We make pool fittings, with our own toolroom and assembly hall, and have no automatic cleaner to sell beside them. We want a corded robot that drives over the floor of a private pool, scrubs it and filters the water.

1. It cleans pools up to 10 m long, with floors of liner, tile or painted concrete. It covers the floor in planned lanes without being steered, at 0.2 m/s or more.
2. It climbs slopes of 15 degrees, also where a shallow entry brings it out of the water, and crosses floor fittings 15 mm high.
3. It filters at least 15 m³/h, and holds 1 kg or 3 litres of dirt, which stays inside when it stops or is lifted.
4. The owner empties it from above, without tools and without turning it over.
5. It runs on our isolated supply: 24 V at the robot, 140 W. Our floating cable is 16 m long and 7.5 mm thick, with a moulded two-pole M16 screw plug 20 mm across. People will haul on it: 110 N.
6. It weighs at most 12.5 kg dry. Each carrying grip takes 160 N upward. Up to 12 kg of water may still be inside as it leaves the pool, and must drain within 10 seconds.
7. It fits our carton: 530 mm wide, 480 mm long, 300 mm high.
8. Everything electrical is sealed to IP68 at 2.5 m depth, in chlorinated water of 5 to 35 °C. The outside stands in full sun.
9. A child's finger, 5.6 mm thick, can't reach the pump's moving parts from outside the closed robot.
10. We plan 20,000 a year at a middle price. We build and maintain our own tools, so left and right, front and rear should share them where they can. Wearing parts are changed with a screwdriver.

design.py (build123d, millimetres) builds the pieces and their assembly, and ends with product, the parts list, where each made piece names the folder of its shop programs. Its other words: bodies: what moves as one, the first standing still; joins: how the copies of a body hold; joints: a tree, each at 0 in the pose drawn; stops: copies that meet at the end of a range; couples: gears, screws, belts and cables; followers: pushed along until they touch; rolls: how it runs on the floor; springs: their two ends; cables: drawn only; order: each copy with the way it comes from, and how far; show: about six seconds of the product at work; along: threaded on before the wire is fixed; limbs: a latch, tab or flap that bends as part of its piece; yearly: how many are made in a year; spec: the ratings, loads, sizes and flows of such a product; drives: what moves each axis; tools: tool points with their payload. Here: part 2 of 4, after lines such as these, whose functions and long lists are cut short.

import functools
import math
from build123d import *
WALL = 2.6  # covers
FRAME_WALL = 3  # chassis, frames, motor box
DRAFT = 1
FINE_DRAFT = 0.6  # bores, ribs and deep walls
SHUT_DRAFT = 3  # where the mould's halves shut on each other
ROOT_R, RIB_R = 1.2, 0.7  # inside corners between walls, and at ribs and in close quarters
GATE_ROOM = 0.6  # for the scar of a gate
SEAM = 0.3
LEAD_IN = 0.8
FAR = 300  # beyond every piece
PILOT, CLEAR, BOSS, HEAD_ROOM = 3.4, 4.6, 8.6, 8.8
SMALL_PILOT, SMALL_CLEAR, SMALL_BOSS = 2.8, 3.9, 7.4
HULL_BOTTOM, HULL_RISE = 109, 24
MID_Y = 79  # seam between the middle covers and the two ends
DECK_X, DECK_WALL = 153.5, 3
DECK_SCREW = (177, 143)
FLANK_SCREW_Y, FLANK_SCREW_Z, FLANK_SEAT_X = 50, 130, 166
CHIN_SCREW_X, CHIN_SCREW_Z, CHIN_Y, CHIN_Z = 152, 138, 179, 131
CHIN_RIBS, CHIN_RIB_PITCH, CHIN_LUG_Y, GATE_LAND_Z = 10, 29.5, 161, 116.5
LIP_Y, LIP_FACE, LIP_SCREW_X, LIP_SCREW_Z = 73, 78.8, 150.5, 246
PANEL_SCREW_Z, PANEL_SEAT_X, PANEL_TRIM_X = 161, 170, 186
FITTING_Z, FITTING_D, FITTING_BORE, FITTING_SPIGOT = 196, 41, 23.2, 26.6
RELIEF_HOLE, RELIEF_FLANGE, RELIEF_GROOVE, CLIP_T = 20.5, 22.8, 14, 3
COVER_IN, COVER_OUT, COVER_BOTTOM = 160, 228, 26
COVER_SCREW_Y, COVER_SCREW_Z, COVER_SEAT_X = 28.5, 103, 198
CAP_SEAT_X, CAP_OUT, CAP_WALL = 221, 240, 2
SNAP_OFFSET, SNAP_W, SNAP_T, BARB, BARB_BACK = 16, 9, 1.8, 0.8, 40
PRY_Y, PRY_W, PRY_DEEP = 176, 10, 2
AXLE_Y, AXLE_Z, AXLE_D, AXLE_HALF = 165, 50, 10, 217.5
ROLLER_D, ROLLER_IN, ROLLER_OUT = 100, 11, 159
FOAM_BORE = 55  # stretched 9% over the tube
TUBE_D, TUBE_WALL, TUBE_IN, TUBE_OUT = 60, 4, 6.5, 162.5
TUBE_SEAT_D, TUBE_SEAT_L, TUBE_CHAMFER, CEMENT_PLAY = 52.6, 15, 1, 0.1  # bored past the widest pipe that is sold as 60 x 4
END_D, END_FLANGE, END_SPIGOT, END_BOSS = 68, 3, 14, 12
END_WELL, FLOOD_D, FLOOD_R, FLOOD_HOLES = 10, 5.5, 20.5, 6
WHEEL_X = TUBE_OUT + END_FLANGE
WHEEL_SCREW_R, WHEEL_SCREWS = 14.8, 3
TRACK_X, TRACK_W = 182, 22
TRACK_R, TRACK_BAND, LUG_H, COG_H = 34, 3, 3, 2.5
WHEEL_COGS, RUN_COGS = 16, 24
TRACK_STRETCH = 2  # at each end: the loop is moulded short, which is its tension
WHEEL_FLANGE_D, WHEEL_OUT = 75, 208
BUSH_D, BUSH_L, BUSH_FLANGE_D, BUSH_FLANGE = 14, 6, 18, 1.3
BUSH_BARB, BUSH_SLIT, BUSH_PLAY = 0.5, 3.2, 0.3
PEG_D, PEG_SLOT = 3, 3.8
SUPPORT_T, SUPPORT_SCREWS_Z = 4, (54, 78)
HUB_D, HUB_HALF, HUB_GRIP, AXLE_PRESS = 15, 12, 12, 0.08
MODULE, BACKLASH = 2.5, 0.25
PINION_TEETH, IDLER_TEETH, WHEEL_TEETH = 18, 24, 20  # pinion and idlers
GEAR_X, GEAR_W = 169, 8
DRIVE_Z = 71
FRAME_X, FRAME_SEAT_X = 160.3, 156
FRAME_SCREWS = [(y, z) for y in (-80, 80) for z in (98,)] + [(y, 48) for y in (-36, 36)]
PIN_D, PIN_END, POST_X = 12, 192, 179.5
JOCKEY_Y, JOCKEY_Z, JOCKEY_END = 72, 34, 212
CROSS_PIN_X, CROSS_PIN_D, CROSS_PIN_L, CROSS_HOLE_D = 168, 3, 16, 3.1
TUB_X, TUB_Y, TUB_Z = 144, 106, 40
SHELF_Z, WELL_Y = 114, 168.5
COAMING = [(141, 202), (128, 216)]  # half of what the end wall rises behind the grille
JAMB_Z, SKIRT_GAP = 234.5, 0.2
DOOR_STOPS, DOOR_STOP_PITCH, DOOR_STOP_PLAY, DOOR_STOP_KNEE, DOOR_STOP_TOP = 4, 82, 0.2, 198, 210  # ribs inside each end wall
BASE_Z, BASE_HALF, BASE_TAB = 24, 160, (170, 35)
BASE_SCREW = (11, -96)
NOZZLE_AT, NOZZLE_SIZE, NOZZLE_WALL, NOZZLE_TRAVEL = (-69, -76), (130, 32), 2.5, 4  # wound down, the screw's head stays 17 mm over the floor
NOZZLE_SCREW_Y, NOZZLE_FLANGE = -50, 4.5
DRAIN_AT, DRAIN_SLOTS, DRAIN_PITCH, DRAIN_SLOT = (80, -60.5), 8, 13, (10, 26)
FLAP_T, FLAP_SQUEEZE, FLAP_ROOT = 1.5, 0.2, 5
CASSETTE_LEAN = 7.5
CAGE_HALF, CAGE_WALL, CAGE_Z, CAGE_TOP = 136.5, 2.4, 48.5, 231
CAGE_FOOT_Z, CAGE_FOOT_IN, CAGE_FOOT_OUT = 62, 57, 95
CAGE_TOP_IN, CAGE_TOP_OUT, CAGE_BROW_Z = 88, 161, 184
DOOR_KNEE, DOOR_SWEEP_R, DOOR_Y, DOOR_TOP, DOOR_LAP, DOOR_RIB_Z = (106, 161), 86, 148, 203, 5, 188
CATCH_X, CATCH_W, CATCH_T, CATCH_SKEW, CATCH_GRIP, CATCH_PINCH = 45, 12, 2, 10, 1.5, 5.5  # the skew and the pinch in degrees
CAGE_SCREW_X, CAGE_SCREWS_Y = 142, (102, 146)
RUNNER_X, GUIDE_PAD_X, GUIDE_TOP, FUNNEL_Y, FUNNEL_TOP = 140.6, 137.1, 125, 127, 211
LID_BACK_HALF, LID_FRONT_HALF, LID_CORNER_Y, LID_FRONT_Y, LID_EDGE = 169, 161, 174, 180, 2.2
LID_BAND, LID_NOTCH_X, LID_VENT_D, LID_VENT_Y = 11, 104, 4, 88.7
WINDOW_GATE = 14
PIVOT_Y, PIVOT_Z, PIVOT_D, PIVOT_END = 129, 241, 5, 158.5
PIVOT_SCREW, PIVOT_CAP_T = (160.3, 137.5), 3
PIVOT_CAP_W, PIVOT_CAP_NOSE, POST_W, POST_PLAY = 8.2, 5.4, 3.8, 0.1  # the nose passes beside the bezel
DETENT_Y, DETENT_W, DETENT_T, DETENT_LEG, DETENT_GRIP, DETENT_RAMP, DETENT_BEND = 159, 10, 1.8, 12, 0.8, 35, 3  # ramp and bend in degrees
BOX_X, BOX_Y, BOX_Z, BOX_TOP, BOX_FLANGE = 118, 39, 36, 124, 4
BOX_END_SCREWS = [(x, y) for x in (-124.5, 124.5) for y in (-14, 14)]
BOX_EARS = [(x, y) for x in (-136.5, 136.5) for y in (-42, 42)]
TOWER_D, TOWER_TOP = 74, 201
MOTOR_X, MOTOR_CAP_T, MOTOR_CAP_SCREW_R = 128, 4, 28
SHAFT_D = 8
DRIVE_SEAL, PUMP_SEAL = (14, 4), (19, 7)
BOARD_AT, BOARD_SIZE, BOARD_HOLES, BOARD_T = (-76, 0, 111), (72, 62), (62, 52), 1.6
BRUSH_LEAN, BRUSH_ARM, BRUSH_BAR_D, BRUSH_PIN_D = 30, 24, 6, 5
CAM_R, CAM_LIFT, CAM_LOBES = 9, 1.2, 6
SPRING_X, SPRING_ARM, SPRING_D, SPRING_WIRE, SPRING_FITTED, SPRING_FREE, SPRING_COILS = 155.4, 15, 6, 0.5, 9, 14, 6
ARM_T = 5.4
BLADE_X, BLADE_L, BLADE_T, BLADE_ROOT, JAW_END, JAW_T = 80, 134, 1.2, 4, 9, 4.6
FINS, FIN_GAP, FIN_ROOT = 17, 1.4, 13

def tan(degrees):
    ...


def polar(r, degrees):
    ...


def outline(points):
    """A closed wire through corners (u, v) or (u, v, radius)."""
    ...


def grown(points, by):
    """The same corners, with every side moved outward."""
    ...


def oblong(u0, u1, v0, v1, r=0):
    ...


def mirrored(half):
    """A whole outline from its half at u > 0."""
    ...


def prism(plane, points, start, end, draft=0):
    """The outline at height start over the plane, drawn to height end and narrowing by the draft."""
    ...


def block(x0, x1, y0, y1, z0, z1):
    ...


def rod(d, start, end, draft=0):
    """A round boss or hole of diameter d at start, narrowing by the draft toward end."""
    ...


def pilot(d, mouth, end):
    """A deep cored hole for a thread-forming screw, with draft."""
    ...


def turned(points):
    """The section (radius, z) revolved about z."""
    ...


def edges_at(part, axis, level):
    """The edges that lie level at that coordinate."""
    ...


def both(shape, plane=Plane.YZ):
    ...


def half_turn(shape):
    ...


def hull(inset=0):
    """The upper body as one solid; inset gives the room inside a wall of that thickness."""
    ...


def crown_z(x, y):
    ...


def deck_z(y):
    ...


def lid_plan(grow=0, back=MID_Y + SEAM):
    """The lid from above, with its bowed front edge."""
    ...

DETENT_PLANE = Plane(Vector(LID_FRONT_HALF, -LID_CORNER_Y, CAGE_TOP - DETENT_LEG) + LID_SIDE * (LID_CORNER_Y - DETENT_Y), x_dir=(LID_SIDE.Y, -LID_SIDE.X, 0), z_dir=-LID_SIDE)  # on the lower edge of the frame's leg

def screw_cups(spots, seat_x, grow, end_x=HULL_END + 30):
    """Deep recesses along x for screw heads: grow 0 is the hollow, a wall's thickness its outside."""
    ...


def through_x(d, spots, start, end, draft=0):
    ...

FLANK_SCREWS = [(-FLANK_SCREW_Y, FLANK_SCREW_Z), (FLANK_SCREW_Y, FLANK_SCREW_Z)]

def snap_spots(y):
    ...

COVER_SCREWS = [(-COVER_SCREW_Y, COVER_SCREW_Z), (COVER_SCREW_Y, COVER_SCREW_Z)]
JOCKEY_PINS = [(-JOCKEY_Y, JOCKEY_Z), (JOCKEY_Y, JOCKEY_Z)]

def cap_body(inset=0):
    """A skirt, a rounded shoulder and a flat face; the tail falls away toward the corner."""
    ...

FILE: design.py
def pry_notch():
    """A screwdriver goes in here, under the cap's skirt."""
    return prism(Plane.YZ, oblong(-PRY_Y - PRY_W / 2, -PRY_Y + PRY_W / 2, COVER_BOTTOM - 5, COVER_BOTTOM + 5), CAP_SEAT_X, CAP_SEAT_X + PRY_DEEP, 5)


def make_front_cap():
    with BuildPart() as cap:
        add(cap_body())
        add([cap_body(CAP_WALL), pry_notch()], mode=Mode.SUBTRACT)
        for (y, z), side in zip(snap_spots(-AXLE_Y), (-1, 1)):  # two snap legs, whose sloping backs let go when the cap is prised
            edge, under = z + side * 1.5, CAP_SEAT_X - FRAME_WALL
            crest = under - BARB * tan(BARB_BACK)
            leg = [(CAP_OUT - 1.7, edge + side * 0.9), (CAP_SEAT_X, edge + side * 0.7), (CAP_SEAT_X, edge), (under, edge), (crest, edge + side * BARB), (crest - 0.5, edge + side * BARB),
                   (under - 4, edge - side * 0.6), (under - 4, edge - side * SNAP_T + side * 0.2), (CAP_OUT - 1.7, edge - side * SNAP_T)]
            add(prism(Plane.XZ, leg, -y - SNAP_W, -y + SNAP_W) & prism(Plane.YZ, oblong(y - SNAP_W / 2, y + SNAP_W / 2, 0, 100), CAP_OUT, under - 5, FINE_DRAFT))
    return cap.part


def make_rear_cap():
    with BuildPart() as cap:
        add(make_front_cap())
        mirror(about=Plane.XZ, mode=Mode.REPLACE)
    return cap.part


def lid_vent():
    """At the lid's crown, over a notch in the collar: it lets the air out of the cassette and of the frame as the robot sinks."""
    return rod(LID_VENT_D, (0, -LID_VENT_Y, CAGE_TOP), (0, -LID_VENT_Y, FAR))


def make_lid_window():
    with BuildPart() as window:
        add(prism(Plane.XY, lid_plan(-LID_EDGE - 0.2), CAGE_TOP, FAR))
        add(hull(-0.6), mode=Mode.INTERSECT)
        add(hull(WALL - 0.6), mode=Mode.SUBTRACT)
        with BuildPart(mode=Mode.PRIVATE) as field:  # the outline of the label field
            add(prism(Plane.XY, oblong(-36, 36, -158, -132, 3), CAGE_TOP, FAR))
            add([prism(Plane.XY, oblong(-35, 35, -157, -133, 2), CAGE_TOP, FAR), hull(-0.1)], mode=Mode.SUBTRACT)
        add([field.part, lid_vent()], mode=Mode.SUBTRACT)
    return window.part


CAGE_SCREWS = [(side * CAGE_SCREW_X, -y) for side in (-1, 1) for y in CAGE_SCREWS_Y]
PIVOT_SCREWS = [(side * PIVOT_SCREW[0], -PIVOT_SCREW[1]) for side in (-1, 1)]
POCKET_R = PIVOT_D / 2 + 0.2
HEADER_Y = DOOR_Y - CAGE_WALL - 0.1  # the cage's front over the door
CAGE_MOUTH = oblong(CAGE_WALL + 1 - CAGE_HALF, CAGE_HALF - CAGE_WALL - 1, CAGE_WALL - HEADER_Y, -CAGE_TOP_IN - CAGE_WALL, 4)


def lid_recesses():
    """What opens from below: the back wall under its band, room for the screw heads behind it, and the pockets of the rim's pivots."""
    back, half, r = -MID_Y - SEAM, TUB_X - 3, POCKET_R
    low, high, notch = (crown_z(x, MID_Y) - LID_BAND for x in (half, 0, LID_NOTCH_X))
    lean = tan(SHUT_DRAFT)
    band = prism(Plane.XZ, mirrored([(half, CAGE_TOP - 1), (half - (low - CAGE_TOP + 1) * lean, low), (0, 2 * high - low, 1100)]), MID_Y - 5, MID_Y + 5)
    band = band.fuse(*both(prism(Plane.XZ, mirrored([(4 + 10 * lean, notch - 5), (4, notch + 5, 1.5)]), MID_Y - 5, MID_Y + 5).moved(Pos(LID_NOTCH_X, 0, 0))))
    band &= prism(Plane.XY, oblong(-FAR, FAR, back - 1.8, 0), CAGE_TOP - 1, 270, FINE_DRAFT)
    heads = prism(Plane.XY, oblong(LIP_SCREW_X - 5.5, LIP_SCREW_X + 5.5, back - LID_EDGE - 5, 6 - MID_Y, 2.5), CAGE_TOP - 1, LIP_SCREW_Z + 5, SHUT_DRAFT)
    pocket = prism(Plane.YZ, mirrored([(r + (PIVOT_Z - CAGE_TOP + 1) * lean, CAGE_TOP - 1), (r - r * lean, PIVOT_Z + r, r - 0.2)]), PIVOT_END - 1, LID_BACK_HALF).moved(Pos(0, -PIVOT_Y, 0))
    pocket &= prism(Plane.XY, oblong(PIVOT_END - 0.35, FAR, -FAR, 0), CAGE_TOP - 1, 250, FINE_DRAFT)
    outside = prism(Plane.XY, lid_plan(3.5), CAGE_TOP - 2, 270, SHUT_DRAFT)
    return [recess & outside for recess in (band, *both(heads), *both(pocket))]


def door_catch():
    """A blade that stands in front of the door's lug. It is skewed, so that the closing door cams it aside and a load draws it deeper; finger and thumb pinch the pair to open."""
    rear, nose_x = -DOOR_Y + 0.1, CATCH_X - CATCH_W * tan(CATCH_SKEW)
    return prism(Plane.XY, [(CATCH_X, rear), (CATCH_X - CATCH_T, rear), (nose_x - CATCH_T, rear - CATCH_W), (nose_x, rear - CATCH_W)], CAGE_TOP + 1, DOOR_TOP + 1, FINE_DRAFT)


def lid_skirt():
    """It comes down on the chassis' rim and closes the well, so that the pump draws through the nozzles."""
    wall_x, bulge, front = TUB_X + 0.9, CAGE_SCREW_X + 7.6, CAGE_SCREWS_Y[1] + 8
    plan = mirrored([(wall_x, -60), (wall_x, -84.6), (bulge, -87.5), (bulge, -front), (wall_x, -front - 3), (wall_x, 0.6 - WELL_Y, 3.4)])
    with BuildPart() as skirt:
        add(prism(Plane.XY, plan, CAGE_TOP + 1, 200, 0.5))
        add(prism(Plane.XY, grown(plan, -CAGE_WALL), CAGE_TOP + 1, 200, -0.5), mode=Mode.SUBTRACT)
        add(prism(Plane.XY, oblong(-FAR, FAR, -FAR, -MID_Y - SEAM - 0.05), CAGE_TOP + 2, 199, FINE_DRAFT), mode=Mode.INTERSECT)
        add(over_rim(SKIRT_GAP), mode=Mode.INTERSECT)
        add(coaming(SKIRT_GAP), mode=Mode.SUBTRACT)
    return skirt.part


def make_lid_frame():
    floor = CAGE_TOP + WALL
    with BuildPart() as frame:
        add(prism(Plane.XY, lid_plan(), CAGE_TOP, 275, 0.5))
        add(prism(Plane.XY, lid_plan(-LID_EDGE - 2), floor, 280, -0.5), mode=Mode.SUBTRACT)
        add(prism(Plane.XY, grown(CAGE_MOUTH, WALL), floor - 1, 275, 0.5))  # collar round the cage's mouth
        fillet(edges_at(frame, Axis.Z, floor), ROOT_R)
        add(hull(-0.2), mode=Mode.INTERSECT)
        with BuildPart(mode=Mode.PRIVATE) as rebate:  # the window lies in it and on the collar
            add(prism(Plane.XY, lid_plan(-LID_EDGE), CAGE_TOP, 280))
            add(hull(WALL - 0.5), mode=Mode.SUBTRACT)
        add(rebate.part, mode=Mode.SUBTRACT)
        with BuildPart() as bosses:
            add([rod(SMALL_BOSS, (x, y, floor - 1), (x, y, 280), FINE_DRAFT) for x, y in CAGE_SCREWS + PIVOT_SCREWS])
            add(both(prism(Plane.XY, oblong(PIVOT_END - 2.6, LID_FRONT_HALF + 2, -PIVOT_Y - 5.2, -PIVOT_Y + 5.2, 1), floor - 1, 280, FINE_DRAFT)))
            add(hull(WALL - 0.3), mode=Mode.INTERSECT)
        leg = prism(Plane(DETENT_PLANE.origin, x_dir=DETENT_PLANE.x_dir, z_dir=UP), oblong(-3.4, -0.03, -DETENT_W / 2, DETENT_W / 2), DETENT_LEG + 1, 0, FINE_DRAFT)  # for the rim's detent
        add(lid_skirt())
        fillet([e for e in frame.edges(Select.NEW) if e.center().Y < -CAGE_TOP_IN], ROOT_R)
        add([*both(door_catch()), *both(leg)])
        add(prism(Plane.XY, oblong(6 - CAGE_HALF, CAGE_HALF - 6, 0.9 - CAGE_TOP_IN, 2.9 - CAGE_TOP_IN), CAGE_TOP + 1, CAGE_TOP - 4, FINE_DRAFT))  # holds the cage's back against the pressure
        vent = prism(Plane.XY, oblong(-LID_VENT_D, LID_VENT_D, -LID_VENT_Y - 3, -LID_VENT_Y + 3), crown_z(0, LID_VENT_Y) - 5, 280, -DRAFT)
        edge = MID_Y + SEAM + LID_EDGE  # a pocket in the rebate takes the scar of the window's gate
        scar = prism(Plane.XY, oblong(-WINDOW_GATE / 2 - 1.5, WINDOW_GATE / 2 + 1.5, -edge - 1, GATE_ROOM - edge, 0.5), crown_z(0, edge) - WALL, 280, -DRAFT)
        add([prism(Plane.XY, CAGE_MOUTH, CAGE_TOP - 1, 280, -0.5), vent, scar, *lid_recesses()], mode=Mode.SUBTRACT)
        add([rod(SMALL_PILOT - 0.1, (x, y, CAGE_TOP - 2), (x, y, 270), -FINE_DRAFT) for x, y in CAGE_SCREWS + PIVOT_SCREWS], mode=Mode.SUBTRACT)
    return frame.part


def make_pivot_cap():
    """About its screw, under the lid frame. The post shuts a pivot of the rim into its pocket, whose walls keep it from tilting under load."""
    post, half = PIVOT_SCREW[1] - PIVOT_Y, POCKET_R + (PIVOT_Z - CAGE_TOP) * tan(SHUT_DRAFT) - POST_PLAY
    with BuildPart() as cap:
        add(prism(Plane.XY, mirrored([(PIVOT_CAP_W / 2, -4, 2), (PIVOT_CAP_W / 2, 2.5, 2), (PIVOT_CAP_NOSE / 2, 5, 2), (PIVOT_CAP_NOSE / 2, post + half + 0.4, 1)]), 0, -PIVOT_CAP_T, DRAFT))
        add(prism(Plane.XY, oblong(-POST_W / 2, POST_W / 2, post - half, post + half, 0.5), 0, PIVOT_Z - PIVOT_D / 2 - POST_PLAY - CAGE_TOP, SHUT_DRAFT))
        Cylinder(SMALL_CLEAR / 2, 3 * PIVOT_CAP_T, mode=Mode.SUBTRACT)
    return cap.part


# ---------------------------------------------------------------- chassis and base


def tub_y(z):
    """The chassis' lower end wall, outside."""
    return TUB_Y + (z - TUB_Z) * tan(FINE_DRAFT)


@functools.cache
def tub(inset=0):
    """The suction chamber as a solid: narrow between the rollers, flaring out over them."""
    low, high = TUB_Z - (5 if inset else 0), 265
    side = mirrored([(tub_y(20), 20), (tub_y(SHELF_Z), SHELF_Z, 9), (WELL_Y - 7, SHELF_Z + 0.8, 9), (WELL_Y, 128, 12), (WELL_Y + (FAR - 128) * tan(FINE_DRAFT), FAR)])
    with BuildPart() as chamber:
        add(prism(Plane.YZ, grown(side, -inset), -FAR, FAR))
        half = TUB_X - inset + (low - TUB_Z) * tan(FINE_DRAFT)
        add(prism(Plane.XY, oblong(-half, half, -FAR, FAR), low, high + inset, -FINE_DRAFT), mode=Mode.INTERSECT)
        walls = chamber.faces().sort_by(Axis.X)
        fillet([e for f in (walls[0], walls[-1]) for e in f.edges() if low + 1 < e.center().Z < high - 1], 4.5 - inset)
    return chamber.part.solid()


def over_rim(lift=0):
    """All that lies over the chassis' rim: the bezels' decks rest on it, and between the wells it rises to the side panels."""
    edge, jamb, roof = LIP_Y - SEAM, MID_Y - 0.1, crown_z(TUB_X + 2.3, LIP_Y) - WALL - SEAM
    rim = [(FAR, FAR + 50), (FAR, deck_z(FAR) - DECK_WALL), (jamb, deck_z(jamb) - DECK_WALL), (jamb - 0.2, JAMB_Z), (edge + 0.2, JAMB_Z), (edge - 0.1, roof), (0, roof + 6.7, 760)]
    return prism(Plane.YZ, mirrored([(y, z + lift, *r) for y, z, *r in rim]), -FAR, FAR)


def coaming(grow=0):
    return prism(Plane.XZ, grown(mirrored(COAMING), grow), WELL_Y - 6, WELL_Y + 6)


def shaft_notch():
    return prism(Plane.YZ, mirrored([(5.6, TUB_Z - 8), (5.2, DRIVE_Z + 5.2, 5)]), TUB_X - 6, TUB_X + 6)


def cable_hole():
    return rod(RELIEF_HOLE, (TUB_X - 6, 0, FITTING_Z), (TUB_X + 6, 0, FITTING_Z))


def support_holes():
    return [rod(CLEAR, (0, -TUB_Y + 6, z), (0, -TUB_Y - 3, z)) for z in SUPPORT_SCREWS_Z]


def runner_y(z):
    """The front of the cassette's runners, which leans as it is lifted."""
    return -CAGE_FOOT_IN - CAGE_WALL - (z - CAGE_FOOT_Z) * tan(CASSETTE_LEAN)


def guide_pad(inset=0):
    """A step in the side wall. Its slope catches the cassette's runner and leads it back to the guide face; inset gives the pocket that cores it from outside."""
    side = [(runner_y(TUB_Z) - SEAM, TUB_Z), (runner_y(GUIDE_TOP) - SEAM, GUIDE_TOP, 12), (-FUNNEL_Y, FUNNEL_TOP, 0.8), (-FUNNEL_Y - 2, TUB_Z)]
    face = [(GUIDE_PAD_X + inset, TUB_Z), (FAR, TUB_Z), (FAR, FAR), (GUIDE_PAD_X + inset + (FAR - TUB_Z) * tan(0.5), FAR)]
    return prism(Plane.YZ, grown(side, -inset), GUIDE_PAD_X, TUB_X + 3, -DRAFT if inset else 0) & prism(Plane.XZ, face, 0, FAR)


def back_stop():
    """It stands behind the runner's foot."""
    foot = runner_y(CAGE_Z) + CAGE_WALL + SEAM
    side = [(foot - 0.1, TUB_Z), (foot + 0.05, CAGE_Z + 3), (foot + 3.6, CAGE_Z + 17), (foot + 4.3, CAGE_Z + 17), (foot + 4.6, TUB_Z)]
    return prism(Plane.YZ, side, GUIDE_PAD_X, TUB_X - 1) & prism(Plane.XY, oblong(GUIDE_PAD_X, FAR, -FAR, 0), TUB_Z, GUIDE_TOP, FINE_DRAFT)


def door_stops():
    """The top rib of a seated cassette's door bears on these, so the pump's pressure can't push the door off its header. They lean as the cassette is lifted, and end in a lead-in."""
    face = [(-CAGE_TOP_OUT - DOOR_STOP_PLAY - (z - DOOR_RIB_Z + 1) * tan(CASSETTE_LEAN), z) for z in (SHELF_Z, DOOR_STOP_KNEE)]
    side = prism(Plane.YZ, [*face, (1 - WELL_Y, DOOR_STOP_TOP), (1 - WELL_Y, SHELF_Z)], -TUB_X, TUB_X) & tub(FRAME_WALL / 2)
    middles = [(k - (DOOR_STOPS - 1) / 2) * DOOR_STOP_PITCH for k in range(DOOR_STOPS)]
    return [side & prism(Plane.XY, oblong(x - FRAME_WALL / 2, x + FRAME_WALL / 2, -FAR, 0), SHELF_Z, DOOR_STOP_TOP, FINE_DRAFT) for x in middles]


def four_ways(shape):
    return [copy for side in both(shape) for copy in both(side, Plane.XZ)]


def make_chassis():
    deck_x, deck_y = DECK_SCREW
    wall_x = TUB_X - 1
    with BuildPart(mode=Mode.PRIVATE) as side:  # what stands on each side wall
        add(through_x(BOSS, FRAME_SCREWS[2:], FRAME_SEAT_X, wall_x, -FINE_DRAFT))
        add(through_x(BOSS, FLANK_SCREWS, FLANK_SEAT_X, wall_x, -FINE_DRAFT))
        add(through_x(BOSS, [(0, PANEL_SCREW_Z)], PANEL_SEAT_X, wall_x, -FINE_DRAFT))
        with BuildPart() as ledges:
            ledge = [(wall_x, -157), (deck_x + 5.5, -deck_y - 6.5, 5), (deck_x + 5.5, -deck_y + 6, 5), (DECK_X + 4.5, -deck_y + 14), (DECK_X + 4.5, -MID_Y), (wall_x, -MID_Y)]
            add(both(prism(Plane.XY, ledge, 190, 230), Plane.XZ))
            add(over_rim(-FRAME_WALL), mode=Mode.INTERSECT)
            add(both(rod(BOSS, (deck_x, -deck_y, deck_z(deck_y) - 14), (deck_x, -deck_y, 230), -DRAFT), Plane.XZ))
            add(both(prism(Plane.XY, oblong(wall_x, deck_x - 3, -deck_y - 1, -deck_y + 1), deck_z(deck_y) - 13, 230, -DRAFT), Plane.XZ))
        chin = CHIN_Y - 2.4 - WALL
        add(both(rod(BOSS, (CHIN_SCREW_X, -CHIN_LUG_Y, CHIN_SCREW_Z), (CHIN_SCREW_X, -chin, CHIN_SCREW_Z), FINE_DRAFT), Plane.XZ))
        add(both(prism(Plane.XZ, oblong(wall_x, CHIN_SCREW_X - 2, CHIN_SCREW_Z - 1.6, CHIN_SCREW_Z + 1.6), CHIN_LUG_Y, chin, FINE_DRAFT), Plane.XZ))
        add(both(prism(Plane.XZ, [(wall_x + 2, LIP_SCREW_Z - 4.1), (LIP_SCREW_X + 4, LIP_SCREW_Z - 3.9, 3), (LIP_SCREW_X + 4, LIP_SCREW_Z + 3.7, 3), (wall_x + 2, LIP_SCREW_Z + 3.9)], LIP_Y - 13, LIP_Y - SEAM), Plane.XZ))
    with BuildPart() as chassis:
        add(tub())
        add(half_turn(side.part))
        add(over_rim(), mode=Mode.SUBTRACT)
        add(half_turn(coaming() & prism(Plane.XY, oblong(-TUB_X, TUB_X, -WELL_Y - 0.6, -150), COAMING[0][1], CAGE_TOP, FINE_DRAFT)))
        add(tub(FRAME_WALL), mode=Mode.SUBTRACT)
        add(four_ways(guide_pad() & tub(FRAME_WALL / 2)) + four_ways(back_stop()))
        fillet([e for e in chassis.edges(Select.NEW) if e.length > 50 and abs(e.center().Y) > TUB_Y - 4 and e.center().Z < SHELF_Z], ROOT_R)
        add([copy for stop in door_stops() for copy in half_turn(stop)])
        fillet([e for e in chassis.edges(Select.NEW) if e.length > FRAME_WALL], RIB_R)
        add(four_ways(guide_pad(FRAME_WALL)), mode=Mode.SUBTRACT)
        add(half_turn(Compound(through_x(BOSS, FRAME_SCREWS[:2], FRAME_SEAT_X, GUIDE_PAD_X + 2, -FINE_DRAFT))))  # these stand in the pockets
        for x, y in BOX_EARS:  # the motor box hangs on these
            way = math.copysign(1, x)
            add(prism(Plane.XY, [(x + 6 * way, y - 4.3), (x + 6 * way, y + 4.3), (x - 4.3 * way, y + 4.3, 4.2), (x - 4.3 * way, y - 4.3, 4.2)], TUB_Z, TUB_Z + 12, FINE_DRAFT))
            add(rod(PILOT, (x, y, TUB_Z), (x, y, TUB_Z + 12)), mode=Mode.SUBTRACT)
        x, y = BASE_SCREW
        add(half_turn(prism(Plane.XY, [(x - 4.3, 1 - TUB_Y), (x + 4.3, 1 - TUB_Y), (x + 4.3, y + 4.3, 4.2), (x - 4.3, y + 4.3, 4.2)], TUB_Z, TUB_Z + 4, FINE_DRAFT)))
        add(half_turn(rod(BOSS - 0.4, (x, y, TUB_Z), (x, y, BASE_SEAT_Z), DRAFT)))
        holes = support_holes() + [shaft_notch(), rod(PILOT, (x, y, BASE_SEAT_Z), (x, y, TUB_Z + 4))]
        holes += [pilot(PILOT, (seat, y, z), (TUB_X + 0.5, y, z)) for seat, spots in ((FRAME_SEAT_X, FRAME_SCREWS[2:]), (FLANK_SEAT_X, FLANK_SCREWS), (PANEL_SEAT_X, [(0, PANEL_SCREW_Z)])) for y, z in spots]
        holes += [pilot(PILOT, (FRAME_SEAT_X, y, z), (GUIDE_PAD_X + 3.5, y, z)) for y, z in FRAME_SCREWS[:2]]
        holes += both(pilot(PILOT, (LIP_SCREW_X, LIP_Y, LIP_SCREW_Z), (LIP_SCREW_X, LIP_Y - 11.2, LIP_SCREW_Z)), Plane.XZ) + both(pilot(PILOT, (deck_x, -deck_y, deck_z(deck_y) - 2), (deck_x, -deck_y, 190)), Plane.XZ)
        holes += both(pilot(PILOT, (CHIN_SCREW_X, -chin, CHIN_SCREW_Z), (CHIN_SCREW_X, -CHIN_LUG_Y - 1.5, CHIN_SCREW_Z)), Plane.XZ)
        add([copy for hole in holes for copy in half_turn(hole)] + [cable_hole()], mode=Mode.SUBTRACT)
    return chassis.part


BASE_SEAT_Z = BASE_Z + 9
SEAT_Z = CAGE_Z - 2.5  # the cassettes stand on it


def nozzle_sleeve(grow=0):
    (x, y), (long, wide) = NOZZLE_AT, NOZZLE_SIZE
    return grown(oblong(x - long / 2, x + long / 2, y - wide / 2, y + wide / 2, 3), grow)


def nozzle_flange(grow=0):
    (x0, y0, _), _, (x1, y1, _), _ = nozzle_sleeve(NOZZLE_FLANGE)
    x = NOZZLE_AT[0]
    return grown([(x0, y0, 3), (x1, y0, 3), (x1, y1, 3), (x + 23, y1, 4), (x, NOZZLE_SCREW_Y + 15, 7), (x - 23, y1, 4), (x0, y1, 3)], grow)


ADJUSTER = (NOZZLE_AT[0], NOZZLE_SCREW_Y)
DRAIN_SCREWS = [(DRAIN_AT[0] + k * 3 * DRAIN_PITCH, DRAIN_AT[1]) for k in (-1, 0, 1)]
DRAIN_FLAP = oblong(-55, 55, -39, 4.5, 3)


def drain_seat(grow=0):
    return grown([(DRAIN_AT[0] + x, DRAIN_AT[1] + y, r) for x, y, r in DRAIN_FLAP], grow)


def drain_slots():
    """At the lowest place of the chamber; the bars between them carry the flap while the pump draws it shut."""
    (wide, long), back = DRAIN_SLOT, DRAIN_AT[1] - FLAP_ROOT - 4
    middles = [DRAIN_AT[0] + (k - (DRAIN_SLOTS - 1) / 2) * DRAIN_PITCH for k in range(DRAIN_SLOTS)]
    return [prism(Plane.XY, oblong(x - wide / 2, x + wide / 2, back - long, back, 2), BASE_Z + FLAP_T, BASE_Z + FLAP_T + FRAME_WALL, -DRAFT) for x in middles]


def base_recesses():
    """What opens from below: the nozzles' seats and sleeves, the drain flaps' seats, and room for nuts and screw heads."""
    recesses = [prism(Plane.XY, drain_seat(1), BASE_Z, BASE_Z + FLAP_T, 3), prism(Plane.XY, nozzle_flange(SEAM), BASE_Z, BASE_Z + NOZZLE_WALL), prism(Plane.XY, nozzle_sleeve(SEAM + 0.1), BASE_Z, SEAT_Z, FINE_DRAFT),
                rod(9.2, (*ADJUSTER, BASE_Z), (*ADJUSTER, BASE_Z + 8.2), DRAFT), rod(HEAD_ROOM + 0.3, (*BASE_SCREW, BASE_Z), (*BASE_SCREW, BASE_SEAT_Z - WALL), DRAFT)]
    return [copy for recess in recesses for copy in half_turn(recess)]


def make_base_plate():
    top, (tab_x, tab_y) = BASE_Z + FRAME_WALL, BASE_TAB
    with BuildPart() as base:
        add(prism(Plane.XY, oblong(-BASE_HALF, BASE_HALF, -TUB_Y, TUB_Y, 5), BASE_Z, top))
        add(prism(Plane.XY, oblong(-tab_x, tab_x, -tab_y, tab_y, 3), BASE_Z, top))
        add(prism(Plane.XY, oblong(-TUB_X, TUB_X, -TUB_Y, TUB_Y, 4.5), top, TUB_Z, FINE_DRAFT) - prism(Plane.XY, grown(oblong(-TUB_X, TUB_X, -TUB_Y, TUB_Y, 4.5), -WALL), top, TUB_Z, -FINE_DRAFT))
        fillet([e for e in edges_at(base, Axis.Z, top) if abs(e.center().X) < TUB_X - 2 and abs(e.center().Y) < TUB_Y - 2], ROOT_R)
        root = [(TUB_X - 1, top - 1), (TUB_X + 3, top - 1), (TUB_X + 3, top), (TUB_X, top, ROOT_R), (TUB_X - 3 * tan(FINE_DRAFT), top + 3), (TUB_X - 1, top + 3)]
        add(both(prism(Plane.XZ, root, 4.5 - TUB_Y, TUB_Y - 4.5)))  # the same radius outside, on top of the wings
        with BuildPart(mode=Mode.PRIVATE) as half:  # inside
            add(prism(Plane.XY, oblong(TUB_X - 2.4, TUB_X - 0.2, -4.9, 4.9), TUB_Z - 1, DRIVE_Z - 5, FINE_DRAFT))  # closes the notch under the drive shaft
            add(prism(Plane.XY, nozzle_flange(SEAM + WALL), top - 1, top + 2.3))
            add(prism(Plane.XY, nozzle_sleeve(SEAM + WALL), top, SEAT_Z, FINE_DRAFT))
            fillet(half.edges(Select.NEW), ROOT_R)
            add([rod(13.4, (*ADJUSTER, top), (*ADJUSTER, top + 7.5), DRAFT), rod(10, (*ADJUSTER, top), (*ADJUSTER, INSERT_Z), DRAFT)])
            add(rod(HEAD_ROOM + 2 * WALL, (*BASE_SCREW, top - 1), (*BASE_SCREW, BASE_SEAT_Z), DRAFT))
            add(prism(Plane.XY, drain_seat(WALL), top - 1, top + FLAP_T, 3))
            for x, y in DRAIN_SCREWS:  # the cassette's closed half stands on these ribs
                add(rod(SMALL_BOSS, (x, y, top), (x, y, DRAIN_BOSS_TOP), DRAFT))
                add(prism(Plane.XY, oblong(x - 1, x + 1, 1.5 - TUB_Y, y - 2.6), top - 1, TUB_Z, FINE_DRAFT))
                add(prism(Plane.XY, oblong(x - 0.8, x + 0.8, -CAGE_FOOT_OUT, y - 3), TUB_Z, SEAT_Z, FINE_DRAFT))
        add(half_turn(half.part))
        holes = [rod(4.4, (*ADJUSTER, top), (*ADJUSTER, INSERT_Z)), rod(5, (*ADJUSTER, INSERT_Z - 8.5), (*ADJUSTER, INSERT_Z)), rod(CLEAR, (*BASE_SCREW, BASE_Z), (*BASE_SCREW, BASE_SEAT_Z))]
        holes += drain_slots() + [rod(SMALL_PILOT, (x, y, BASE_Z), (x, y, DRAIN_BOSS_TOP)) for x, y in DRAIN_SCREWS]
        add(base_recesses() + [copy for hole in holes for copy in half_turn(hole)], mode=Mode.SUBTRACT)
    return base.part


INSERT_Z, DRAIN_BOSS_TOP = BASE_Z + 18, BASE_Z + 10


def make_nozzle():
    x = NOZZLE_AT[0]
    with BuildPart() as nozzle:
        add(prism(Plane.XY, nozzle_flange(), BASE_Z, BASE_Z + NOZZLE_WALL))
        add(prism(Plane.XY, nozzle_sleeve(), BASE_Z + NOZZLE_WALL, SEAT_Z - 1, FINE_DRAFT))
        add(prism(Plane.XY, nozzle_sleeve(-NOZZLE_WALL), BASE_Z, SEAT_Z - 1, FINE_DRAFT), mode=Mode.SUBTRACT)
        for dx, long in ((7, 10), (11, 7), (15, 4)):  # finger grooves on the tab
            add([block(x + way * dx - 0.7, x + way * dx + 0.7, NOZZLE_SCREW_Y - 9, NOZZLE_SCREW_Y - 9 + long, BASE_Z, BASE_Z + 0.6) for way in (-1, 1)], mode=Mode.SUBTRACT)
        add(rod(4.4, (x, NOZZLE_SCREW_Y, BASE_Z), (x, NOZZLE_SCREW_Y, BASE_Z + 4)), mode=Mode.SUBTRACT)
    return nozzle.part


def make_centre_support():
    low, high = TUB_Z + 4, SHELF_Z - 9.5
    foot = [(-tub_y(low), low), (-tub_y(high), high), (-tub_y(high) - 2.6, high), (-tub_y(low) - 2.6, low)]
    web = [(-tub_y(low) - 1, low), (-tub_y(high) - 1, high), (-128, high, 12), (-AXLE_Y - 17, AXLE_Z + 12, 16), (-AXLE_Y - 17, AXLE_Z - 17, 16), (-140, AXLE_Z - 17, 20)]
    with BuildPart() as support:
        add(prism(Plane.YZ, web, -SUPPORT_T / 2, SUPPORT_T / 2))
        add([prism(Plane.YZ, foot, 0, way * 7, 0.5) for way in (-1, 1)])
        for z in SUPPORT_SCREWS_Z:
            add(rod(BOSS, (0, -tub_y(z) - 1, z), (0, -tub_y(z) - 13, z)))
            add(rod(PILOT, (0, -TUB_Y + 1, z), (0, -tub_y(z) - 11.5, z)), mode=Mode.SUBTRACT)
        axle, bore = [(-AXLE_Y, AXLE_Z)], AXLE_D - AXLE_PRESS
        for way in (-1, 1):  # a long hub holds the axle square and fast until the covers are on
            add(through_x(HUB_D, axle, 0, way * HUB_HALF, FINE_DRAFT))
            add(through_x(bore, axle, 0, way * HUB_GRIP / 2) + through_x(bore, axle, way * HUB_GRIP / 2, way * HUB_HALF, -DRAFT), mode=Mode.SUBTRACT)
            add(through_x(AXLE_D + 1.2, axle, way * HUB_HALF, way * (HUB_HALF - 1.2), 30), mode=Mode.SUBTRACT)
    return support.part


def make_drain_flap():
    """Flat, with its screws along x."""
    with BuildPart() as flap:
        with BuildSketch():
            add(Face(outline(DRAIN_FLAP)))
            with Locations([(x - DRAIN_AT[0], 0) for x, _ in DRAIN_SCREWS]):
                Circle(SMALL_CLEAR / 2, mode=Mode.SUBTRACT)
        extrude(amount=FLAP_T)
    return flap.part


# ---------------------------------------------------------------- gear train, tracks and rollers


def pitch_r(teeth):
    return MODULE * teeth / 2


def second_idler():
    first, wheel = Vector(pitch_r(PINION_TEETH + IDLER_TEETH), DRIVE_Z), Vector(AXLE_Y, AXLE_Z)
    a, b, span = pitch_r(2 * IDLER_TEETH), pitch_r(IDLER_TEETH + WHEEL_TEETH), (wheel - first).length
    at = first + (wheel - first).normalized().rotate(Axis.Z, -math.degrees(math.acos((a * a + span * span - b * b) / (2 * a * span)))) * a
    return at.X, at.Y

FIRST_IDLER, SECOND_IDLER = (pitch_r(PINION_TEETH + IDLER_TEETH), DRIVE_Z), second_idler()
GEAR_PINS = [(way * y, z) for way in (-1, 1) for y, z in (FIRST_IDLER, SECOND_IDLER)]


def mesh_angles(way):
    """How far first idler, second idler and wheel are turned so that their teeth mesh, toward the front (-1) or the rear."""
    train = [((0, DRIVE_Z), PINION_TEETH), (FIRST_IDLER, IDLER_TEETH), (SECOND_IDLER, IDLER_TEETH), ((AXLE_Y, AXLE_Z), WHEEL_TEETH)]
    angles = [0]
    for (a, a_teeth), (b, b_teeth) in zip(train, train[1:]):
        line = math.degrees(math.atan2(b[1] - a[1], way * (b[0] - a[0])))
        angles.append(line + 180 + 180 / b_teeth - (angles[-1] - line) * a_teeth / b_teeth)
    cog = 360 / WHEEL_COGS
    angles[-1] = min((angles[-1] + k * 360 / WHEEL_TEETH for k in range(5)), key=lambda a: abs((a + cog / 2) % cog - cog / 2))
    return angles[1:]


def teeth_outline(teeth, relief=0):
    """Involute teeth, 20 degrees, with one on the x axis; relief thins them all round, for draft."""
    pitch = pitch_r(teeth)
    base, tip, root = pitch * math.cos(math.radians(20)), pitch + MODULE - relief, pitch - 1.25 * MODULE - relief

    def half_angle(r):
        roll = math.acos(min(base / r, 1))
        return math.degrees((math.pi * MODULE / 2 - BACKLASH - 2.4 * relief) / 2 / pitch + tan(20) - math.radians(20) - math.tan(roll) + roll)

    edges, step = [], 360 / teeth
    for k in range(teeth):
        up, down = ([polar(r, k * step + side * half_angle(r)) for r in (root, base + 0.15, pitch + 0.4, tip)] for side in (-1, 1))
        edges += [Edge.make_line(*up[:2]), Edge.make_three_point_arc(*up[1:]), Edge.make_line(up[3], down[3]), Edge.make_three_point_arc(*down[:0:-1]), Edge.make_line(down[1], down[0]),
                  Edge.make_three_point_arc(down[0], polar(root - 0.3, (k + 0.5) * step), polar(root, (k + 1) * step - half_angle(root)))]
    return Wire(edges)


GEAR_IN, GEAR_OUT = FRAME_X + FRAME_WALL + 0.3, POST_X - 0.3  # ends of the hubs
WEB = 2.6


def gear_disc(teeth):
    """Teeth, rim and web; z = 0 at the inner side of the teeth."""
    rim = pitch_r(teeth) - 1.25 * MODULE - 2.9
    with BuildPart() as disc:
        with BuildSketch():
            add(Face(teeth_outline(teeth)))
        extrude(amount=GEAR_W)
        add([rod(2 * rim, (0, 0, 0), (0, 0, (GEAR_W - WEB) / 2), 2), rod(2 * rim, (0, 0, GEAR_W), (0, 0, (GEAR_W + WEB) / 2), 2)], mode=Mode.SUBTRACT)
        fillet([e for way in (-1, 1) for e in edges_at(disc, Axis.Z, (GEAR_W + way * WEB) / 2)], ROOT_R)
    return disc.part


def make_pinion():
    low, high, pin = GEAR_IN + BUSH_FLANGE - GEAR_X, GEAR_OUT - GEAR_X, CROSS_PIN_X - GEAR_X
    with BuildPart() as pinion:
        add(gear_disc(PINION_TEETH))
        add([rod(14, (0, 0, GEAR_W / 2), (0, 0, z), FINE_DRAFT) for z in (low, high)])
        add(prism(Plane.XY, oblong(-11, 11, -4.3, 4.3, 3), GEAR_W / 2, low, FINE_DRAFT))
        add(rod(SHAFT_D + 0.1, (0, 0, high), (0, 0, low), -0.55), mode=Mode.SUBTRACT)
        slot = oblong(-CROSS_PIN_L / 2 - 0.4, CROSS_PIN_L / 2 + 0.4, -CROSS_PIN_D / 2 - 0.1, CROSS_PIN_D / 2 + 0.1)
        add([prism(Plane.XY, slot, pin + CROSS_PIN_D / 2 + 0.2, low, -FINE_DRAFT), prism(Plane.XY, slot, low + LEAD_IN, low, -45)], mode=Mode.SUBTRACT)  # the slot centres the loose pin and shuts it in
    return pinion.part


def make_idler_gear():
    low, high = GEAR_IN - GEAR_X, GEAR_OUT - GEAR_X
    valley = 180 + BRUSH_LEAN - mesh_angles(1)[1]
    with BuildPart() as idler:
        add(gear_disc(IDLER_TEETH))
        add(rod(17.4, (0, 0, GEAR_W / 2), (0, 0, high), FINE_DRAFT))
        fillet(idler.edges(Select.NEW), ROOT_R)
        with BuildSketch(Plane.XY.offset(low)):  # lobes that shake the brush
            with BuildLine():
                steps = 8 * CAM_LOBES
                Spline([polar(CAM_R + CAM_LIFT * math.sin(math.pi * k / 8) ** 2, valley + 360 * k / steps) for k in range(steps)], periodic=True)
            make_face()
        extrude(amount=GEAR_W / 2 - low)
        fillet(idler.edges(Select.NEW), RIB_R)
        add(rod(PIN_D + 0.25, (0, 0, low), (0, 0, high), FINE_DRAFT), mode=Mode.SUBTRACT)
    return idler.part


def make_track_wheel():
    """Ring gear, cogged drum and flange; z = 0 lies against the roller."""
    step, flange, end = POST_X - WHEEL_X, TRACK_X + TRACK_W + 0.8 - WHEEL_X, WHEEL_OUT - WHEEL_X
    drum, hub = TRACK_R - COG_H - 0.3, BUSH_D / 2 + 2.9
    with BuildPart() as wheel:
        add(Solid.make_loft([teeth_outline(WHEEL_TEETH, step * tan(FINE_DRAFT)), Pos(0, 0, step) * teeth_outline(WHEEL_TEETH)], ruled=True))
        add(turned([(0, step), (drum - 0.3, step), (drum, flange, ROOT_R), (WHEEL_FLANGE_D / 2, flange), (WHEEL_FLANGE_D / 2, end, 1.5), (0, end)]))
        with PolarLocations(0, WHEEL_COGS):
            add(prism(Plane.XY, [(drum - 1, -2.4), (TRACK_R, -1.6), (TRACK_R, 1.6), (drum - 1, 2.4)], flange, step + 1.5, 0.5))
        add(turned([(hub + 0.5, FRAME_WALL, RIB_R), (18.9, FRAME_WALL, RIB_R), (19.1, step + WEB), (drum - 2.9, step + WEB, ROOT_R), (drum - 2.6, end), (hub, end)]), mode=Mode.SUBTRACT)
        with PolarLocations(0, WHEEL_SCREWS, 180 / WHEEL_SCREWS):
            add(prism(Plane.XY, oblong(hub - 1, 20, -1.1, 1.1), FRAME_WALL - 1, step + WEB, FINE_DRAFT))
            add(prism(Plane.XY, oblong(hub - 1, drum - 1.5, -0.95, 0.95), step + WEB - 0.5, end - 3, FINE_DRAFT))
            add(rod(PEG_D - 0.1, (WHEEL_SCREW_R, 0, 0), (WHEEL_SCREW_R, 0, -2.5), 2))  # pegs that centre and drive the roller
        add([rod(BUSH_D, (0, 0, 0), (0, 0, end)), rod(BUSH_D + 1.4, (0, 0, end - BUSH_L), (0, 0, 0), -FINE_DRAFT)], mode=Mode.SUBTRACT)
        with PolarLocations(WHEEL_SCREW_R, WHEEL_SCREWS):
            Cylinder(SMALL_CLEAR / 2, 2 * FRAME_WALL + 1, mode=Mode.SUBTRACT)
    return wheel.part


def make_roller_end():
    """z = 0 is its outer face, and the spigot points into the tube. The bush lies in a well, which goes over the centre support's hub."""
    bore, top = (TUBE_SEAT_D - CEMENT_PLAY) / 2, END_FLANGE + END_SPIGOT
    seat, well = BUSH_D / 2, BUSH_FLANGE_D / 2 + 0.4
    with BuildPart() as end:
        add(turned([(well + 0.2, 0), (END_D / 2, 0, 1), (END_D / 2, END_FLANGE), (bore, END_FLANGE, ROOT_R), (bore - 0.14, top - 0.8), (bore - 0.7, top), (bore - 2.3, top), (bore - 2.5, END_FLANGE, ROOT_R),
                    (well + 2.4, END_FLANGE, ROOT_R), (well + 2.2, END_WELL + 2.4), (seat + 2.5, END_WELL + 2.4, RIB_R), (seat + 2.4, END_WELL + BUSH_L), (seat, END_WELL + BUSH_L),
                    (seat, END_WELL + 0.5), (seat + 0.5, END_WELL), (well, END_WELL)]))
        with PolarLocations(0, WHEEL_SCREWS):
            add(rod(SMALL_BOSS, (WHEEL_SCREW_R, 0, 1), (WHEEL_SCREW_R, 0, END_BOSS), FINE_DRAFT))
            add(prism(Plane.XY, oblong(well + 1, bore - 1, -0.9, 0.9), 1, END_WELL - 2, FINE_DRAFT))
            add(pilot(SMALL_PILOT, (WHEEL_SCREW_R, 0, 0), (WHEEL_SCREW_R, 0, END_BOSS)), mode=Mode.SUBTRACT)
        with BuildSketch():  # radial slots centre the wheel's pegs however the two mouldings shrink
            with PolarLocations(WHEEL_SCREW_R, WHEEL_SCREWS, 180 / WHEEL_SCREWS):
                SlotOverall(PEG_SLOT, PEG_D)
        extrude(amount=END_FLANGE + ROOT_R, mode=Mode.SUBTRACT)
        with PolarLocations(FLOOD_R, FLOOD_HOLES, 180 / FLOOD_HOLES):  # the tube floods and drains through these
            Cylinder(FLOOD_D / 2, 2 * (END_FLANGE + ROOT_R), mode=Mode.SUBTRACT)
    return end.part


def pipe(outside, inside, length):
    with BuildPart() as piece:
        with BuildSketch():
            Circle(outside / 2)
            Circle(inside / 2, mode=Mode.SUBTRACT)
        extrude(amount=length)
    return piece.part


def make_roller_tube():
    length = TUBE_OUT - TUBE_IN
    with BuildPart() as tube:
        add(pipe(TUBE_D, TUBE_D - 2 * TUBE_WALL, length))
        with Locations((0, 0, 0), (0, 0, length)):
            Cylinder(TUBE_SEAT_D / 2, 2 * TUBE_SEAT_L, mode=Mode.SUBTRACT)
        rims = tube.edges().filter_by(GeomType.CIRCLE).group_by(Axis.Z)
        chamfer([rims[end].sort_by(SortBy.RADIUS)[0] for end in (0, -1)], TUBE_CHAMFER)  # clears the radius at the spigot's root
    return tube.part


def make_foam_sleeve():
    return pipe(ROLLER_D, FOAM_BORE, ROLLER_OUT - ROLLER_IN)


def bush_slit():
    return prism(Plane.XY, oblong(-BUSH_SLIT / 2, BUSH_SLIT / 2, 0, BUSH_D), BUSH_FLANGE, -2 * BUSH_L, -FINE_DRAFT)


def bush(shaft):
    """A clip bush with its flange on z = 0. The slit lets the barb through the bore, and the nylon swell in water."""
    r, seat, barb = (shaft + BUSH_PLAY) / 2, BUSH_D / 2 - 0.05, -BUSH_L - 0.2
    with BuildPart() as piece:
        add(turned([(r + 0.1, barb - 2.2), (seat - 0.4, barb - 2.2), (seat + BUSH_BARB, barb - 0.5), (seat + BUSH_BARB, barb), (seat, barb), (seat, 0),
                    (BUSH_FLANGE_D / 2, 0), (BUSH_FLANGE_D / 2, BUSH_FLANGE), (r + 0.4, BUSH_FLANGE), (r, BUSH_FLANGE - 0.4), (r, 1 - BUSH_L)]))
        add(bush_slit(), mode=Mode.SUBTRACT)
    return piece.part


def make_axle_bush():
    return bush(AXLE_D)


def make_shaft_bush():
    return bush(SHAFT_D)


AXLE_THREAD, AXLE_TAPPED, AXLE_DRILLED, AXLE_CHAMFER = 5, 12, 16, 0.8


def make_axle():
    with BuildPart() as axle:
        Cylinder(AXLE_D / 2, 2 * AXLE_HALF)
        chamfer(axle.edges().filter_by(GeomType.CIRCLE), AXLE_CHAMFER)
        core = AXLE_THREAD / 2 - 0.4
        hole = [(0, AXLE_HALF), (AXLE_THREAD / 2, AXLE_HALF), (AXLE_THREAD / 2, AXLE_HALF - AXLE_TAPPED), (core, AXLE_HALF - AXLE_TAPPED), (core, AXLE_HALF - AXLE_DRILLED), (0, AXLE_HALF - AXLE_DRILLED - core / tan(59))]
        add(both(turned(hole), Plane.XY), mode=Mode.SUBTRACT)  # M5
    return axle.part


TRACK_HALF = AXLE_Y - TRACK_STRETCH


def make_track():
    """Flat, as it is moulded. Stretched round both wheels, it keeps its lower run against the idlers' flanges."""
    arc, run = WHEEL_COGS // 2, 2 * TRACK_HALF / RUN_COGS
    half = [Pos(TRACK_HALF, 0) * Rot(0, 0, (k + 0.5) * 180 / arc - 180) for k in range(arc)] + [Pos(TRACK_HALF - (k + 0.5) * run, 0) for k in range(RUN_COGS)]
    back = TRACK_R + TRACK_BAND
    with BuildPart() as track:
        with BuildSketch():
            SlotCenterToCenter(2 * TRACK_HALF, 2 * back)
            SlotCenterToCenter(2 * TRACK_HALF, 2 * TRACK_R, mode=Mode.SUBTRACT)
            with Locations(half + [Rot(0, 0, 180) * spot for spot in half]):
                Polygon((-3.4, back - 0.5), (3.4, back - 0.5), (1.4, back + LUG_H), (-1.4, back + LUG_H), align=None)
                Polygon((-1.8, TRACK_R - COG_H), (1.8, TRACK_R - COG_H), (3, TRACK_R + 0.5), (-3, TRACK_R + 0.5), align=None)
        extrude(amount=TRACK_W)
    return track.part


JOCKEY_R = JOCKEY_Z - (AXLE_Z - TRACK_R + COG_H)


def make_track_idler():
    """Flanged on the inner side; z = 0 is the track's inner edge."""
    bore, low, high = PIN_D / 2 + 0.13, -2.3, TRACK_W + 1.2
    with BuildPart() as idler:
        add(turned([(bore, low), (JOCKEY_R + 4, low), (JOCKEY_R + 4, -0.2), (JOCKEY_R, -0.2), (JOCKEY_R - 0.22, high - 1), (JOCKEY_R - 2.3, high - 1), (JOCKEY_R - 2.55, 0.2),
                    (bore + 2.4, 0.2), (bore + 2, high), (bore - 0.26, high)]))
    return idler.part


BRUSH_FINGER = Vector(SECOND_IDLER) - Vector(polar(CAM_R + BRUSH_PIN_D / 2 + 0.02, BRUSH_LEAN))
BRUSH_PIVOT = BRUSH_FINGER + Vector(polar(BRUSH_ARM, BRUSH_LEAN - 90))
BRUSH = Location((0, BRUSH_PIVOT.X, BRUSH_PIVOT.Y), (90 + BRUSH_LEAN, 0, 0))
FIN_END = (BRUSH_PIVOT.Y - BLADE_T / 2 * polar(1, BRUSH_LEAN)[1]) / polar(1, BRUSH_LEAN)[0]  # down to the floor


def blade_slots():
    """The blades are cemented into these."""
    half = BLADE_T / 2 + 0.05
    return both(prism(Plane.XZ, oblong(BLADE_X - BLADE_L / 2 - 0.3, BLADE_X + BLADE_L / 2 + 0.3, -half, half), BLADE_ROOT, JAW_END, -FINE_DRAFT))


def make_brush():
    """A rocking bar that carries two soft blades; y leads from the pivot to the finger that rides on the cam."""
    end = FRAME_X - 0.4
    with BuildPart() as brush:
        add([rod(BRUSH_BAR_D, (-end, 0, 0), (end, 0, 0)), rod(BRUSH_PIN_D, (-FRAME_X - FRAME_WALL, 0, 0), (FRAME_X + FRAME_WALL, 0, 0))])
        add(prism(Plane.XY, [(end - 10, 0), (end - 0.6, 0), (end - 0.6, BRUSH_ARM + 3.5, 2), (end - 6, BRUSH_ARM + 3.5, 2)], -ARM_T / 2, ARM_T / 2))
        add(rod(SPRING_D - 2 * SPRING_WIRE - 0.2, (SPRING_X, SPRING_ARM, ARM_T / 2), (SPRING_X, SPRING_ARM, ARM_T / 2 + 4), 4))  # carries the spring
        add(rod(BRUSH_PIN_D, (end - 3, BRUSH_ARM, 0), (GEAR_X - 0.6, BRUSH_ARM, 0)))
        jaws = [(0, -JAW_T / 2), (0, JAW_T / 2), (-JAW_END, JAW_T / 2 - 0.3, 0.6), (-JAW_END, 0.3 - JAW_T / 2, 0.6)]
        add(both(prism(Plane.YZ, jaws, BLADE_X - BLADE_L / 2 - 2, BLADE_X + BLADE_L / 2 + 2)))
        add(blade_slots(), mode=Mode.SUBTRACT)
    return brush.part


def make_brush_blade():
    """Soft fins, which scrub the floor and fold back over an edge of up to 18 mm, whichever way the robot runs."""
    pitch = (BLADE_L + FIN_GAP) / FINS
    with BuildPart() as blade:
        with BuildSketch():
            add(Face(outline(oblong(-BLADE_L / 2, BLADE_L / 2, -FIN_END, -BLADE_ROOT, 1))))
            with Locations((0, -FIN_END)), GridLocations(pitch, 0, FINS - 1, 1):
                SlotOverall(2 * (FIN_END - FIN_ROOT), FIN_GAP, rotation=90, mode=Mode.SUBTRACT)
        extrude(amount=BLADE_T / 2, both=True)
    return blade.part


def make_brush_spring():
    """2.7 N as fitted: it keeps the finger on the cam."""
    return pipe(SPRING_D, SPRING_D - 2 * SPRING_WIRE, SPRING_FITTED)


def spring_seat():
    """A trough on the side frame, in side view."""
    seat, half = ARM_T / 2 + SPRING_FITTED, SPRING_D / 2 + 0.4
    corners = [(-half - 1.6, seat + 5), (-half - 1.6, seat - 3), (-half, seat - 3), (-half, seat), (half, seat), (half, seat - 2), (half + 1.6, seat - 2), (half + 1.6, seat + 2)]
    return [tuple((BRUSH * Pos(0, SPRING_ARM + u, v)).position)[1:] for u, v in corners]


def make_side_frame():
    face, jockeys, posts = FRAME_X + FRAME_WALL, JOCKEY_PINS, COVER_SCREWS
    low, top = BASE_Z + FRAME_WALL + 0.4, HULL_BOTTOM
    rim = oblong(-92, 92, low + 0.4, top - 0.4, 8)
    with BuildPart() as frame:
        add(prism(Plane.YZ, mirrored([(BASE_TAB[1] + 3, low), (BASE_TAB[1] + 6, BASE_Z), (100, BASE_Z), (104, 20), (119, 20, 5), (126, 56, 20), (102, top, 14)]), FRAME_X, face))
        add([prism(Plane.YZ, rim, FRAME_X, TUB_X + 1.2, FINE_DRAFT), prism(Plane.YZ, spring_seat(), FRAME_X, SPRING_X - SPRING_D / 2 - 0.5, FINE_DRAFT)])
        with BuildPart(mode=Mode.SUBTRACT) as inside:
            add(prism(Plane.YZ, grown(rim, -2.4), FRAME_X, TUB_X + 1.2, -FINE_DRAFT))
            fillet(edges_at(inside, Axis.X, FRAME_X), ROOT_R)
        add(screw_cups(FRAME_SCREWS, FRAME_SEAT_X, WALL, FRAME_X + 1))
        add(through_x(BUSH_D + 5.4, [(0, DRIVE_Z)], FRAME_X + 1, face - BUSH_L, FINE_DRAFT))
        add(through_x(PIN_D + 2.6, jockeys, face, TRACK_X - 2.6, FINE_DRAFT))
        for spots, start, end in ((GEAR_PINS, face, PIN_END), (jockeys, TRACK_X - 2.6, JOCKEY_END)):  # pins, with noses that find the cover's sockets
            neck = end - 2 * LEAD_IN
            add(through_x(PIN_D, spots, start, neck, FINE_DRAFT) + through_x(PIN_D - 2 * (neck - start) * tan(FINE_DRAFT), spots, neck, end, 30))
        add(through_x(BOSS + 0.6, posts, face, COVER_SEAT_X, FINE_DRAFT))
        add(through_x(PIN_D - 4.6, GEAR_PINS, FRAME_X, PIN_END - 2.4, FINE_DRAFT) + through_x(PIN_D - 4, jockeys, FRAME_X - ROOT_R, JOCKEY_END - 2.4, FINE_DRAFT), mode=Mode.SUBTRACT)
        add(through_x(5, posts, FRAME_X - ROOT_R, COVER_SEAT_X - 12, FINE_DRAFT) + [pilot(PILOT, (COVER_SEAT_X, y, z), (COVER_SEAT_X - 13, y, z)) for y, z in posts], mode=Mode.SUBTRACT)
        add(screw_cups(FRAME_SCREWS, FRAME_SEAT_X, 0, face) + through_x(CLEAR, FRAME_SCREWS, FRAME_SEAT_X, face) + through_x(BUSH_D, [(0, DRIVE_Z)], TUB_X, face), mode=Mode.SUBTRACT)
        for way in (-1, 1):  # pivot of the brush, and the way for its finger
            add(through_x(BRUSH_PIN_D + 0.3, [(way * BRUSH_PIVOT.X, BRUSH_PIVOT.Y)], FRAME_X, face), mode=Mode.SUBTRACT)
            add(through_x(BRUSH_PIN_D + 2.6, [(way * (BRUSH_FINGER.X - 0.6), BRUSH_FINGER.Y - 0.4)], FRAME_X, face), mode=Mode.SUBTRACT)
    return frame.part


# ---------------------------------------------------------------- motor unit

MOTOR_PORT_D = 41
CAP_SCREWS = [polar(MOTOR_CAP_SCREW_R, 45 + 90 * k) for k in range(4)]
BOARD_SCREWS = [(BOARD_AT[0] + a * BOARD_HOLES[0] / 2, b * BOARD_HOLES[1] / 2) for a in (-1, 1) for b in (-1, 1)]
PUMP_Z = TOWER_TOP - FRAME_WALL
PUMP_SEAL_Z = PUMP_Z + 4.6
SEAL_BOSS_TOP, SEAL_GRIP = PUMP_SEAL_Z + PUMP_SEAL[1] + 1.2, 0.05  # moulded bores are drawn that much tight on each side
SOCKET_D, SOCKET_WALL, SOCKET_THREAD = 16, 2, 7
END_LUG_TOP = BOX_Z + 9
GASKET_W, GASKET_T, GROOVE_DEEP = 3, 3, 2.4
LID_Z = BOX_Z - GROOVE_DEEP - WALL


def box_plan(grow=0):
    return grown(oblong(-BOX_X, BOX_X, -BOX_Y, BOX_Y, 9), grow)


def box_body(inset=0):
    with BuildPart() as body:
        add(prism(Plane.XY, box_plan(-inset), BOX_Z, BOX_TOP - inset, FINE_DRAFT))
        fillet(edges_at(body, Axis.Z, BOX_TOP - inset), ROOT_R + FRAME_WALL - inset)
        add(rod(TOWER_D - 2 * inset, (0, 0, BOX_TOP - 8), (0, 0, TOWER_TOP - inset), FINE_DRAFT))
        fillet(body.edges(Select.NEW), ROOT_R + inset)
        fillet(edges_at(body, Axis.Z, TOWER_TOP - inset), ROOT_R + FRAME_WALL - inset)
    return body.part.solid()


def motor_port():
    return rod(MOTOR_PORT_D, (BOX_X - 8, 0, DRIVE_Z), (MOTOR_X, 0, DRIVE_Z), -0.5)


def end_lug_pockets():
    """They core out the lugs at the box's ends, outside the gasket."""
    return [prism(Plane.XY, oblong(math.copysign(BOX_X + 0.7, x), x - math.copysign(3.2, x), y - 1.8, y + 1.8, 0.6), BOX_Z, END_LUG_TOP - 2.4, DRAFT) for x, y in BOX_END_SCREWS]
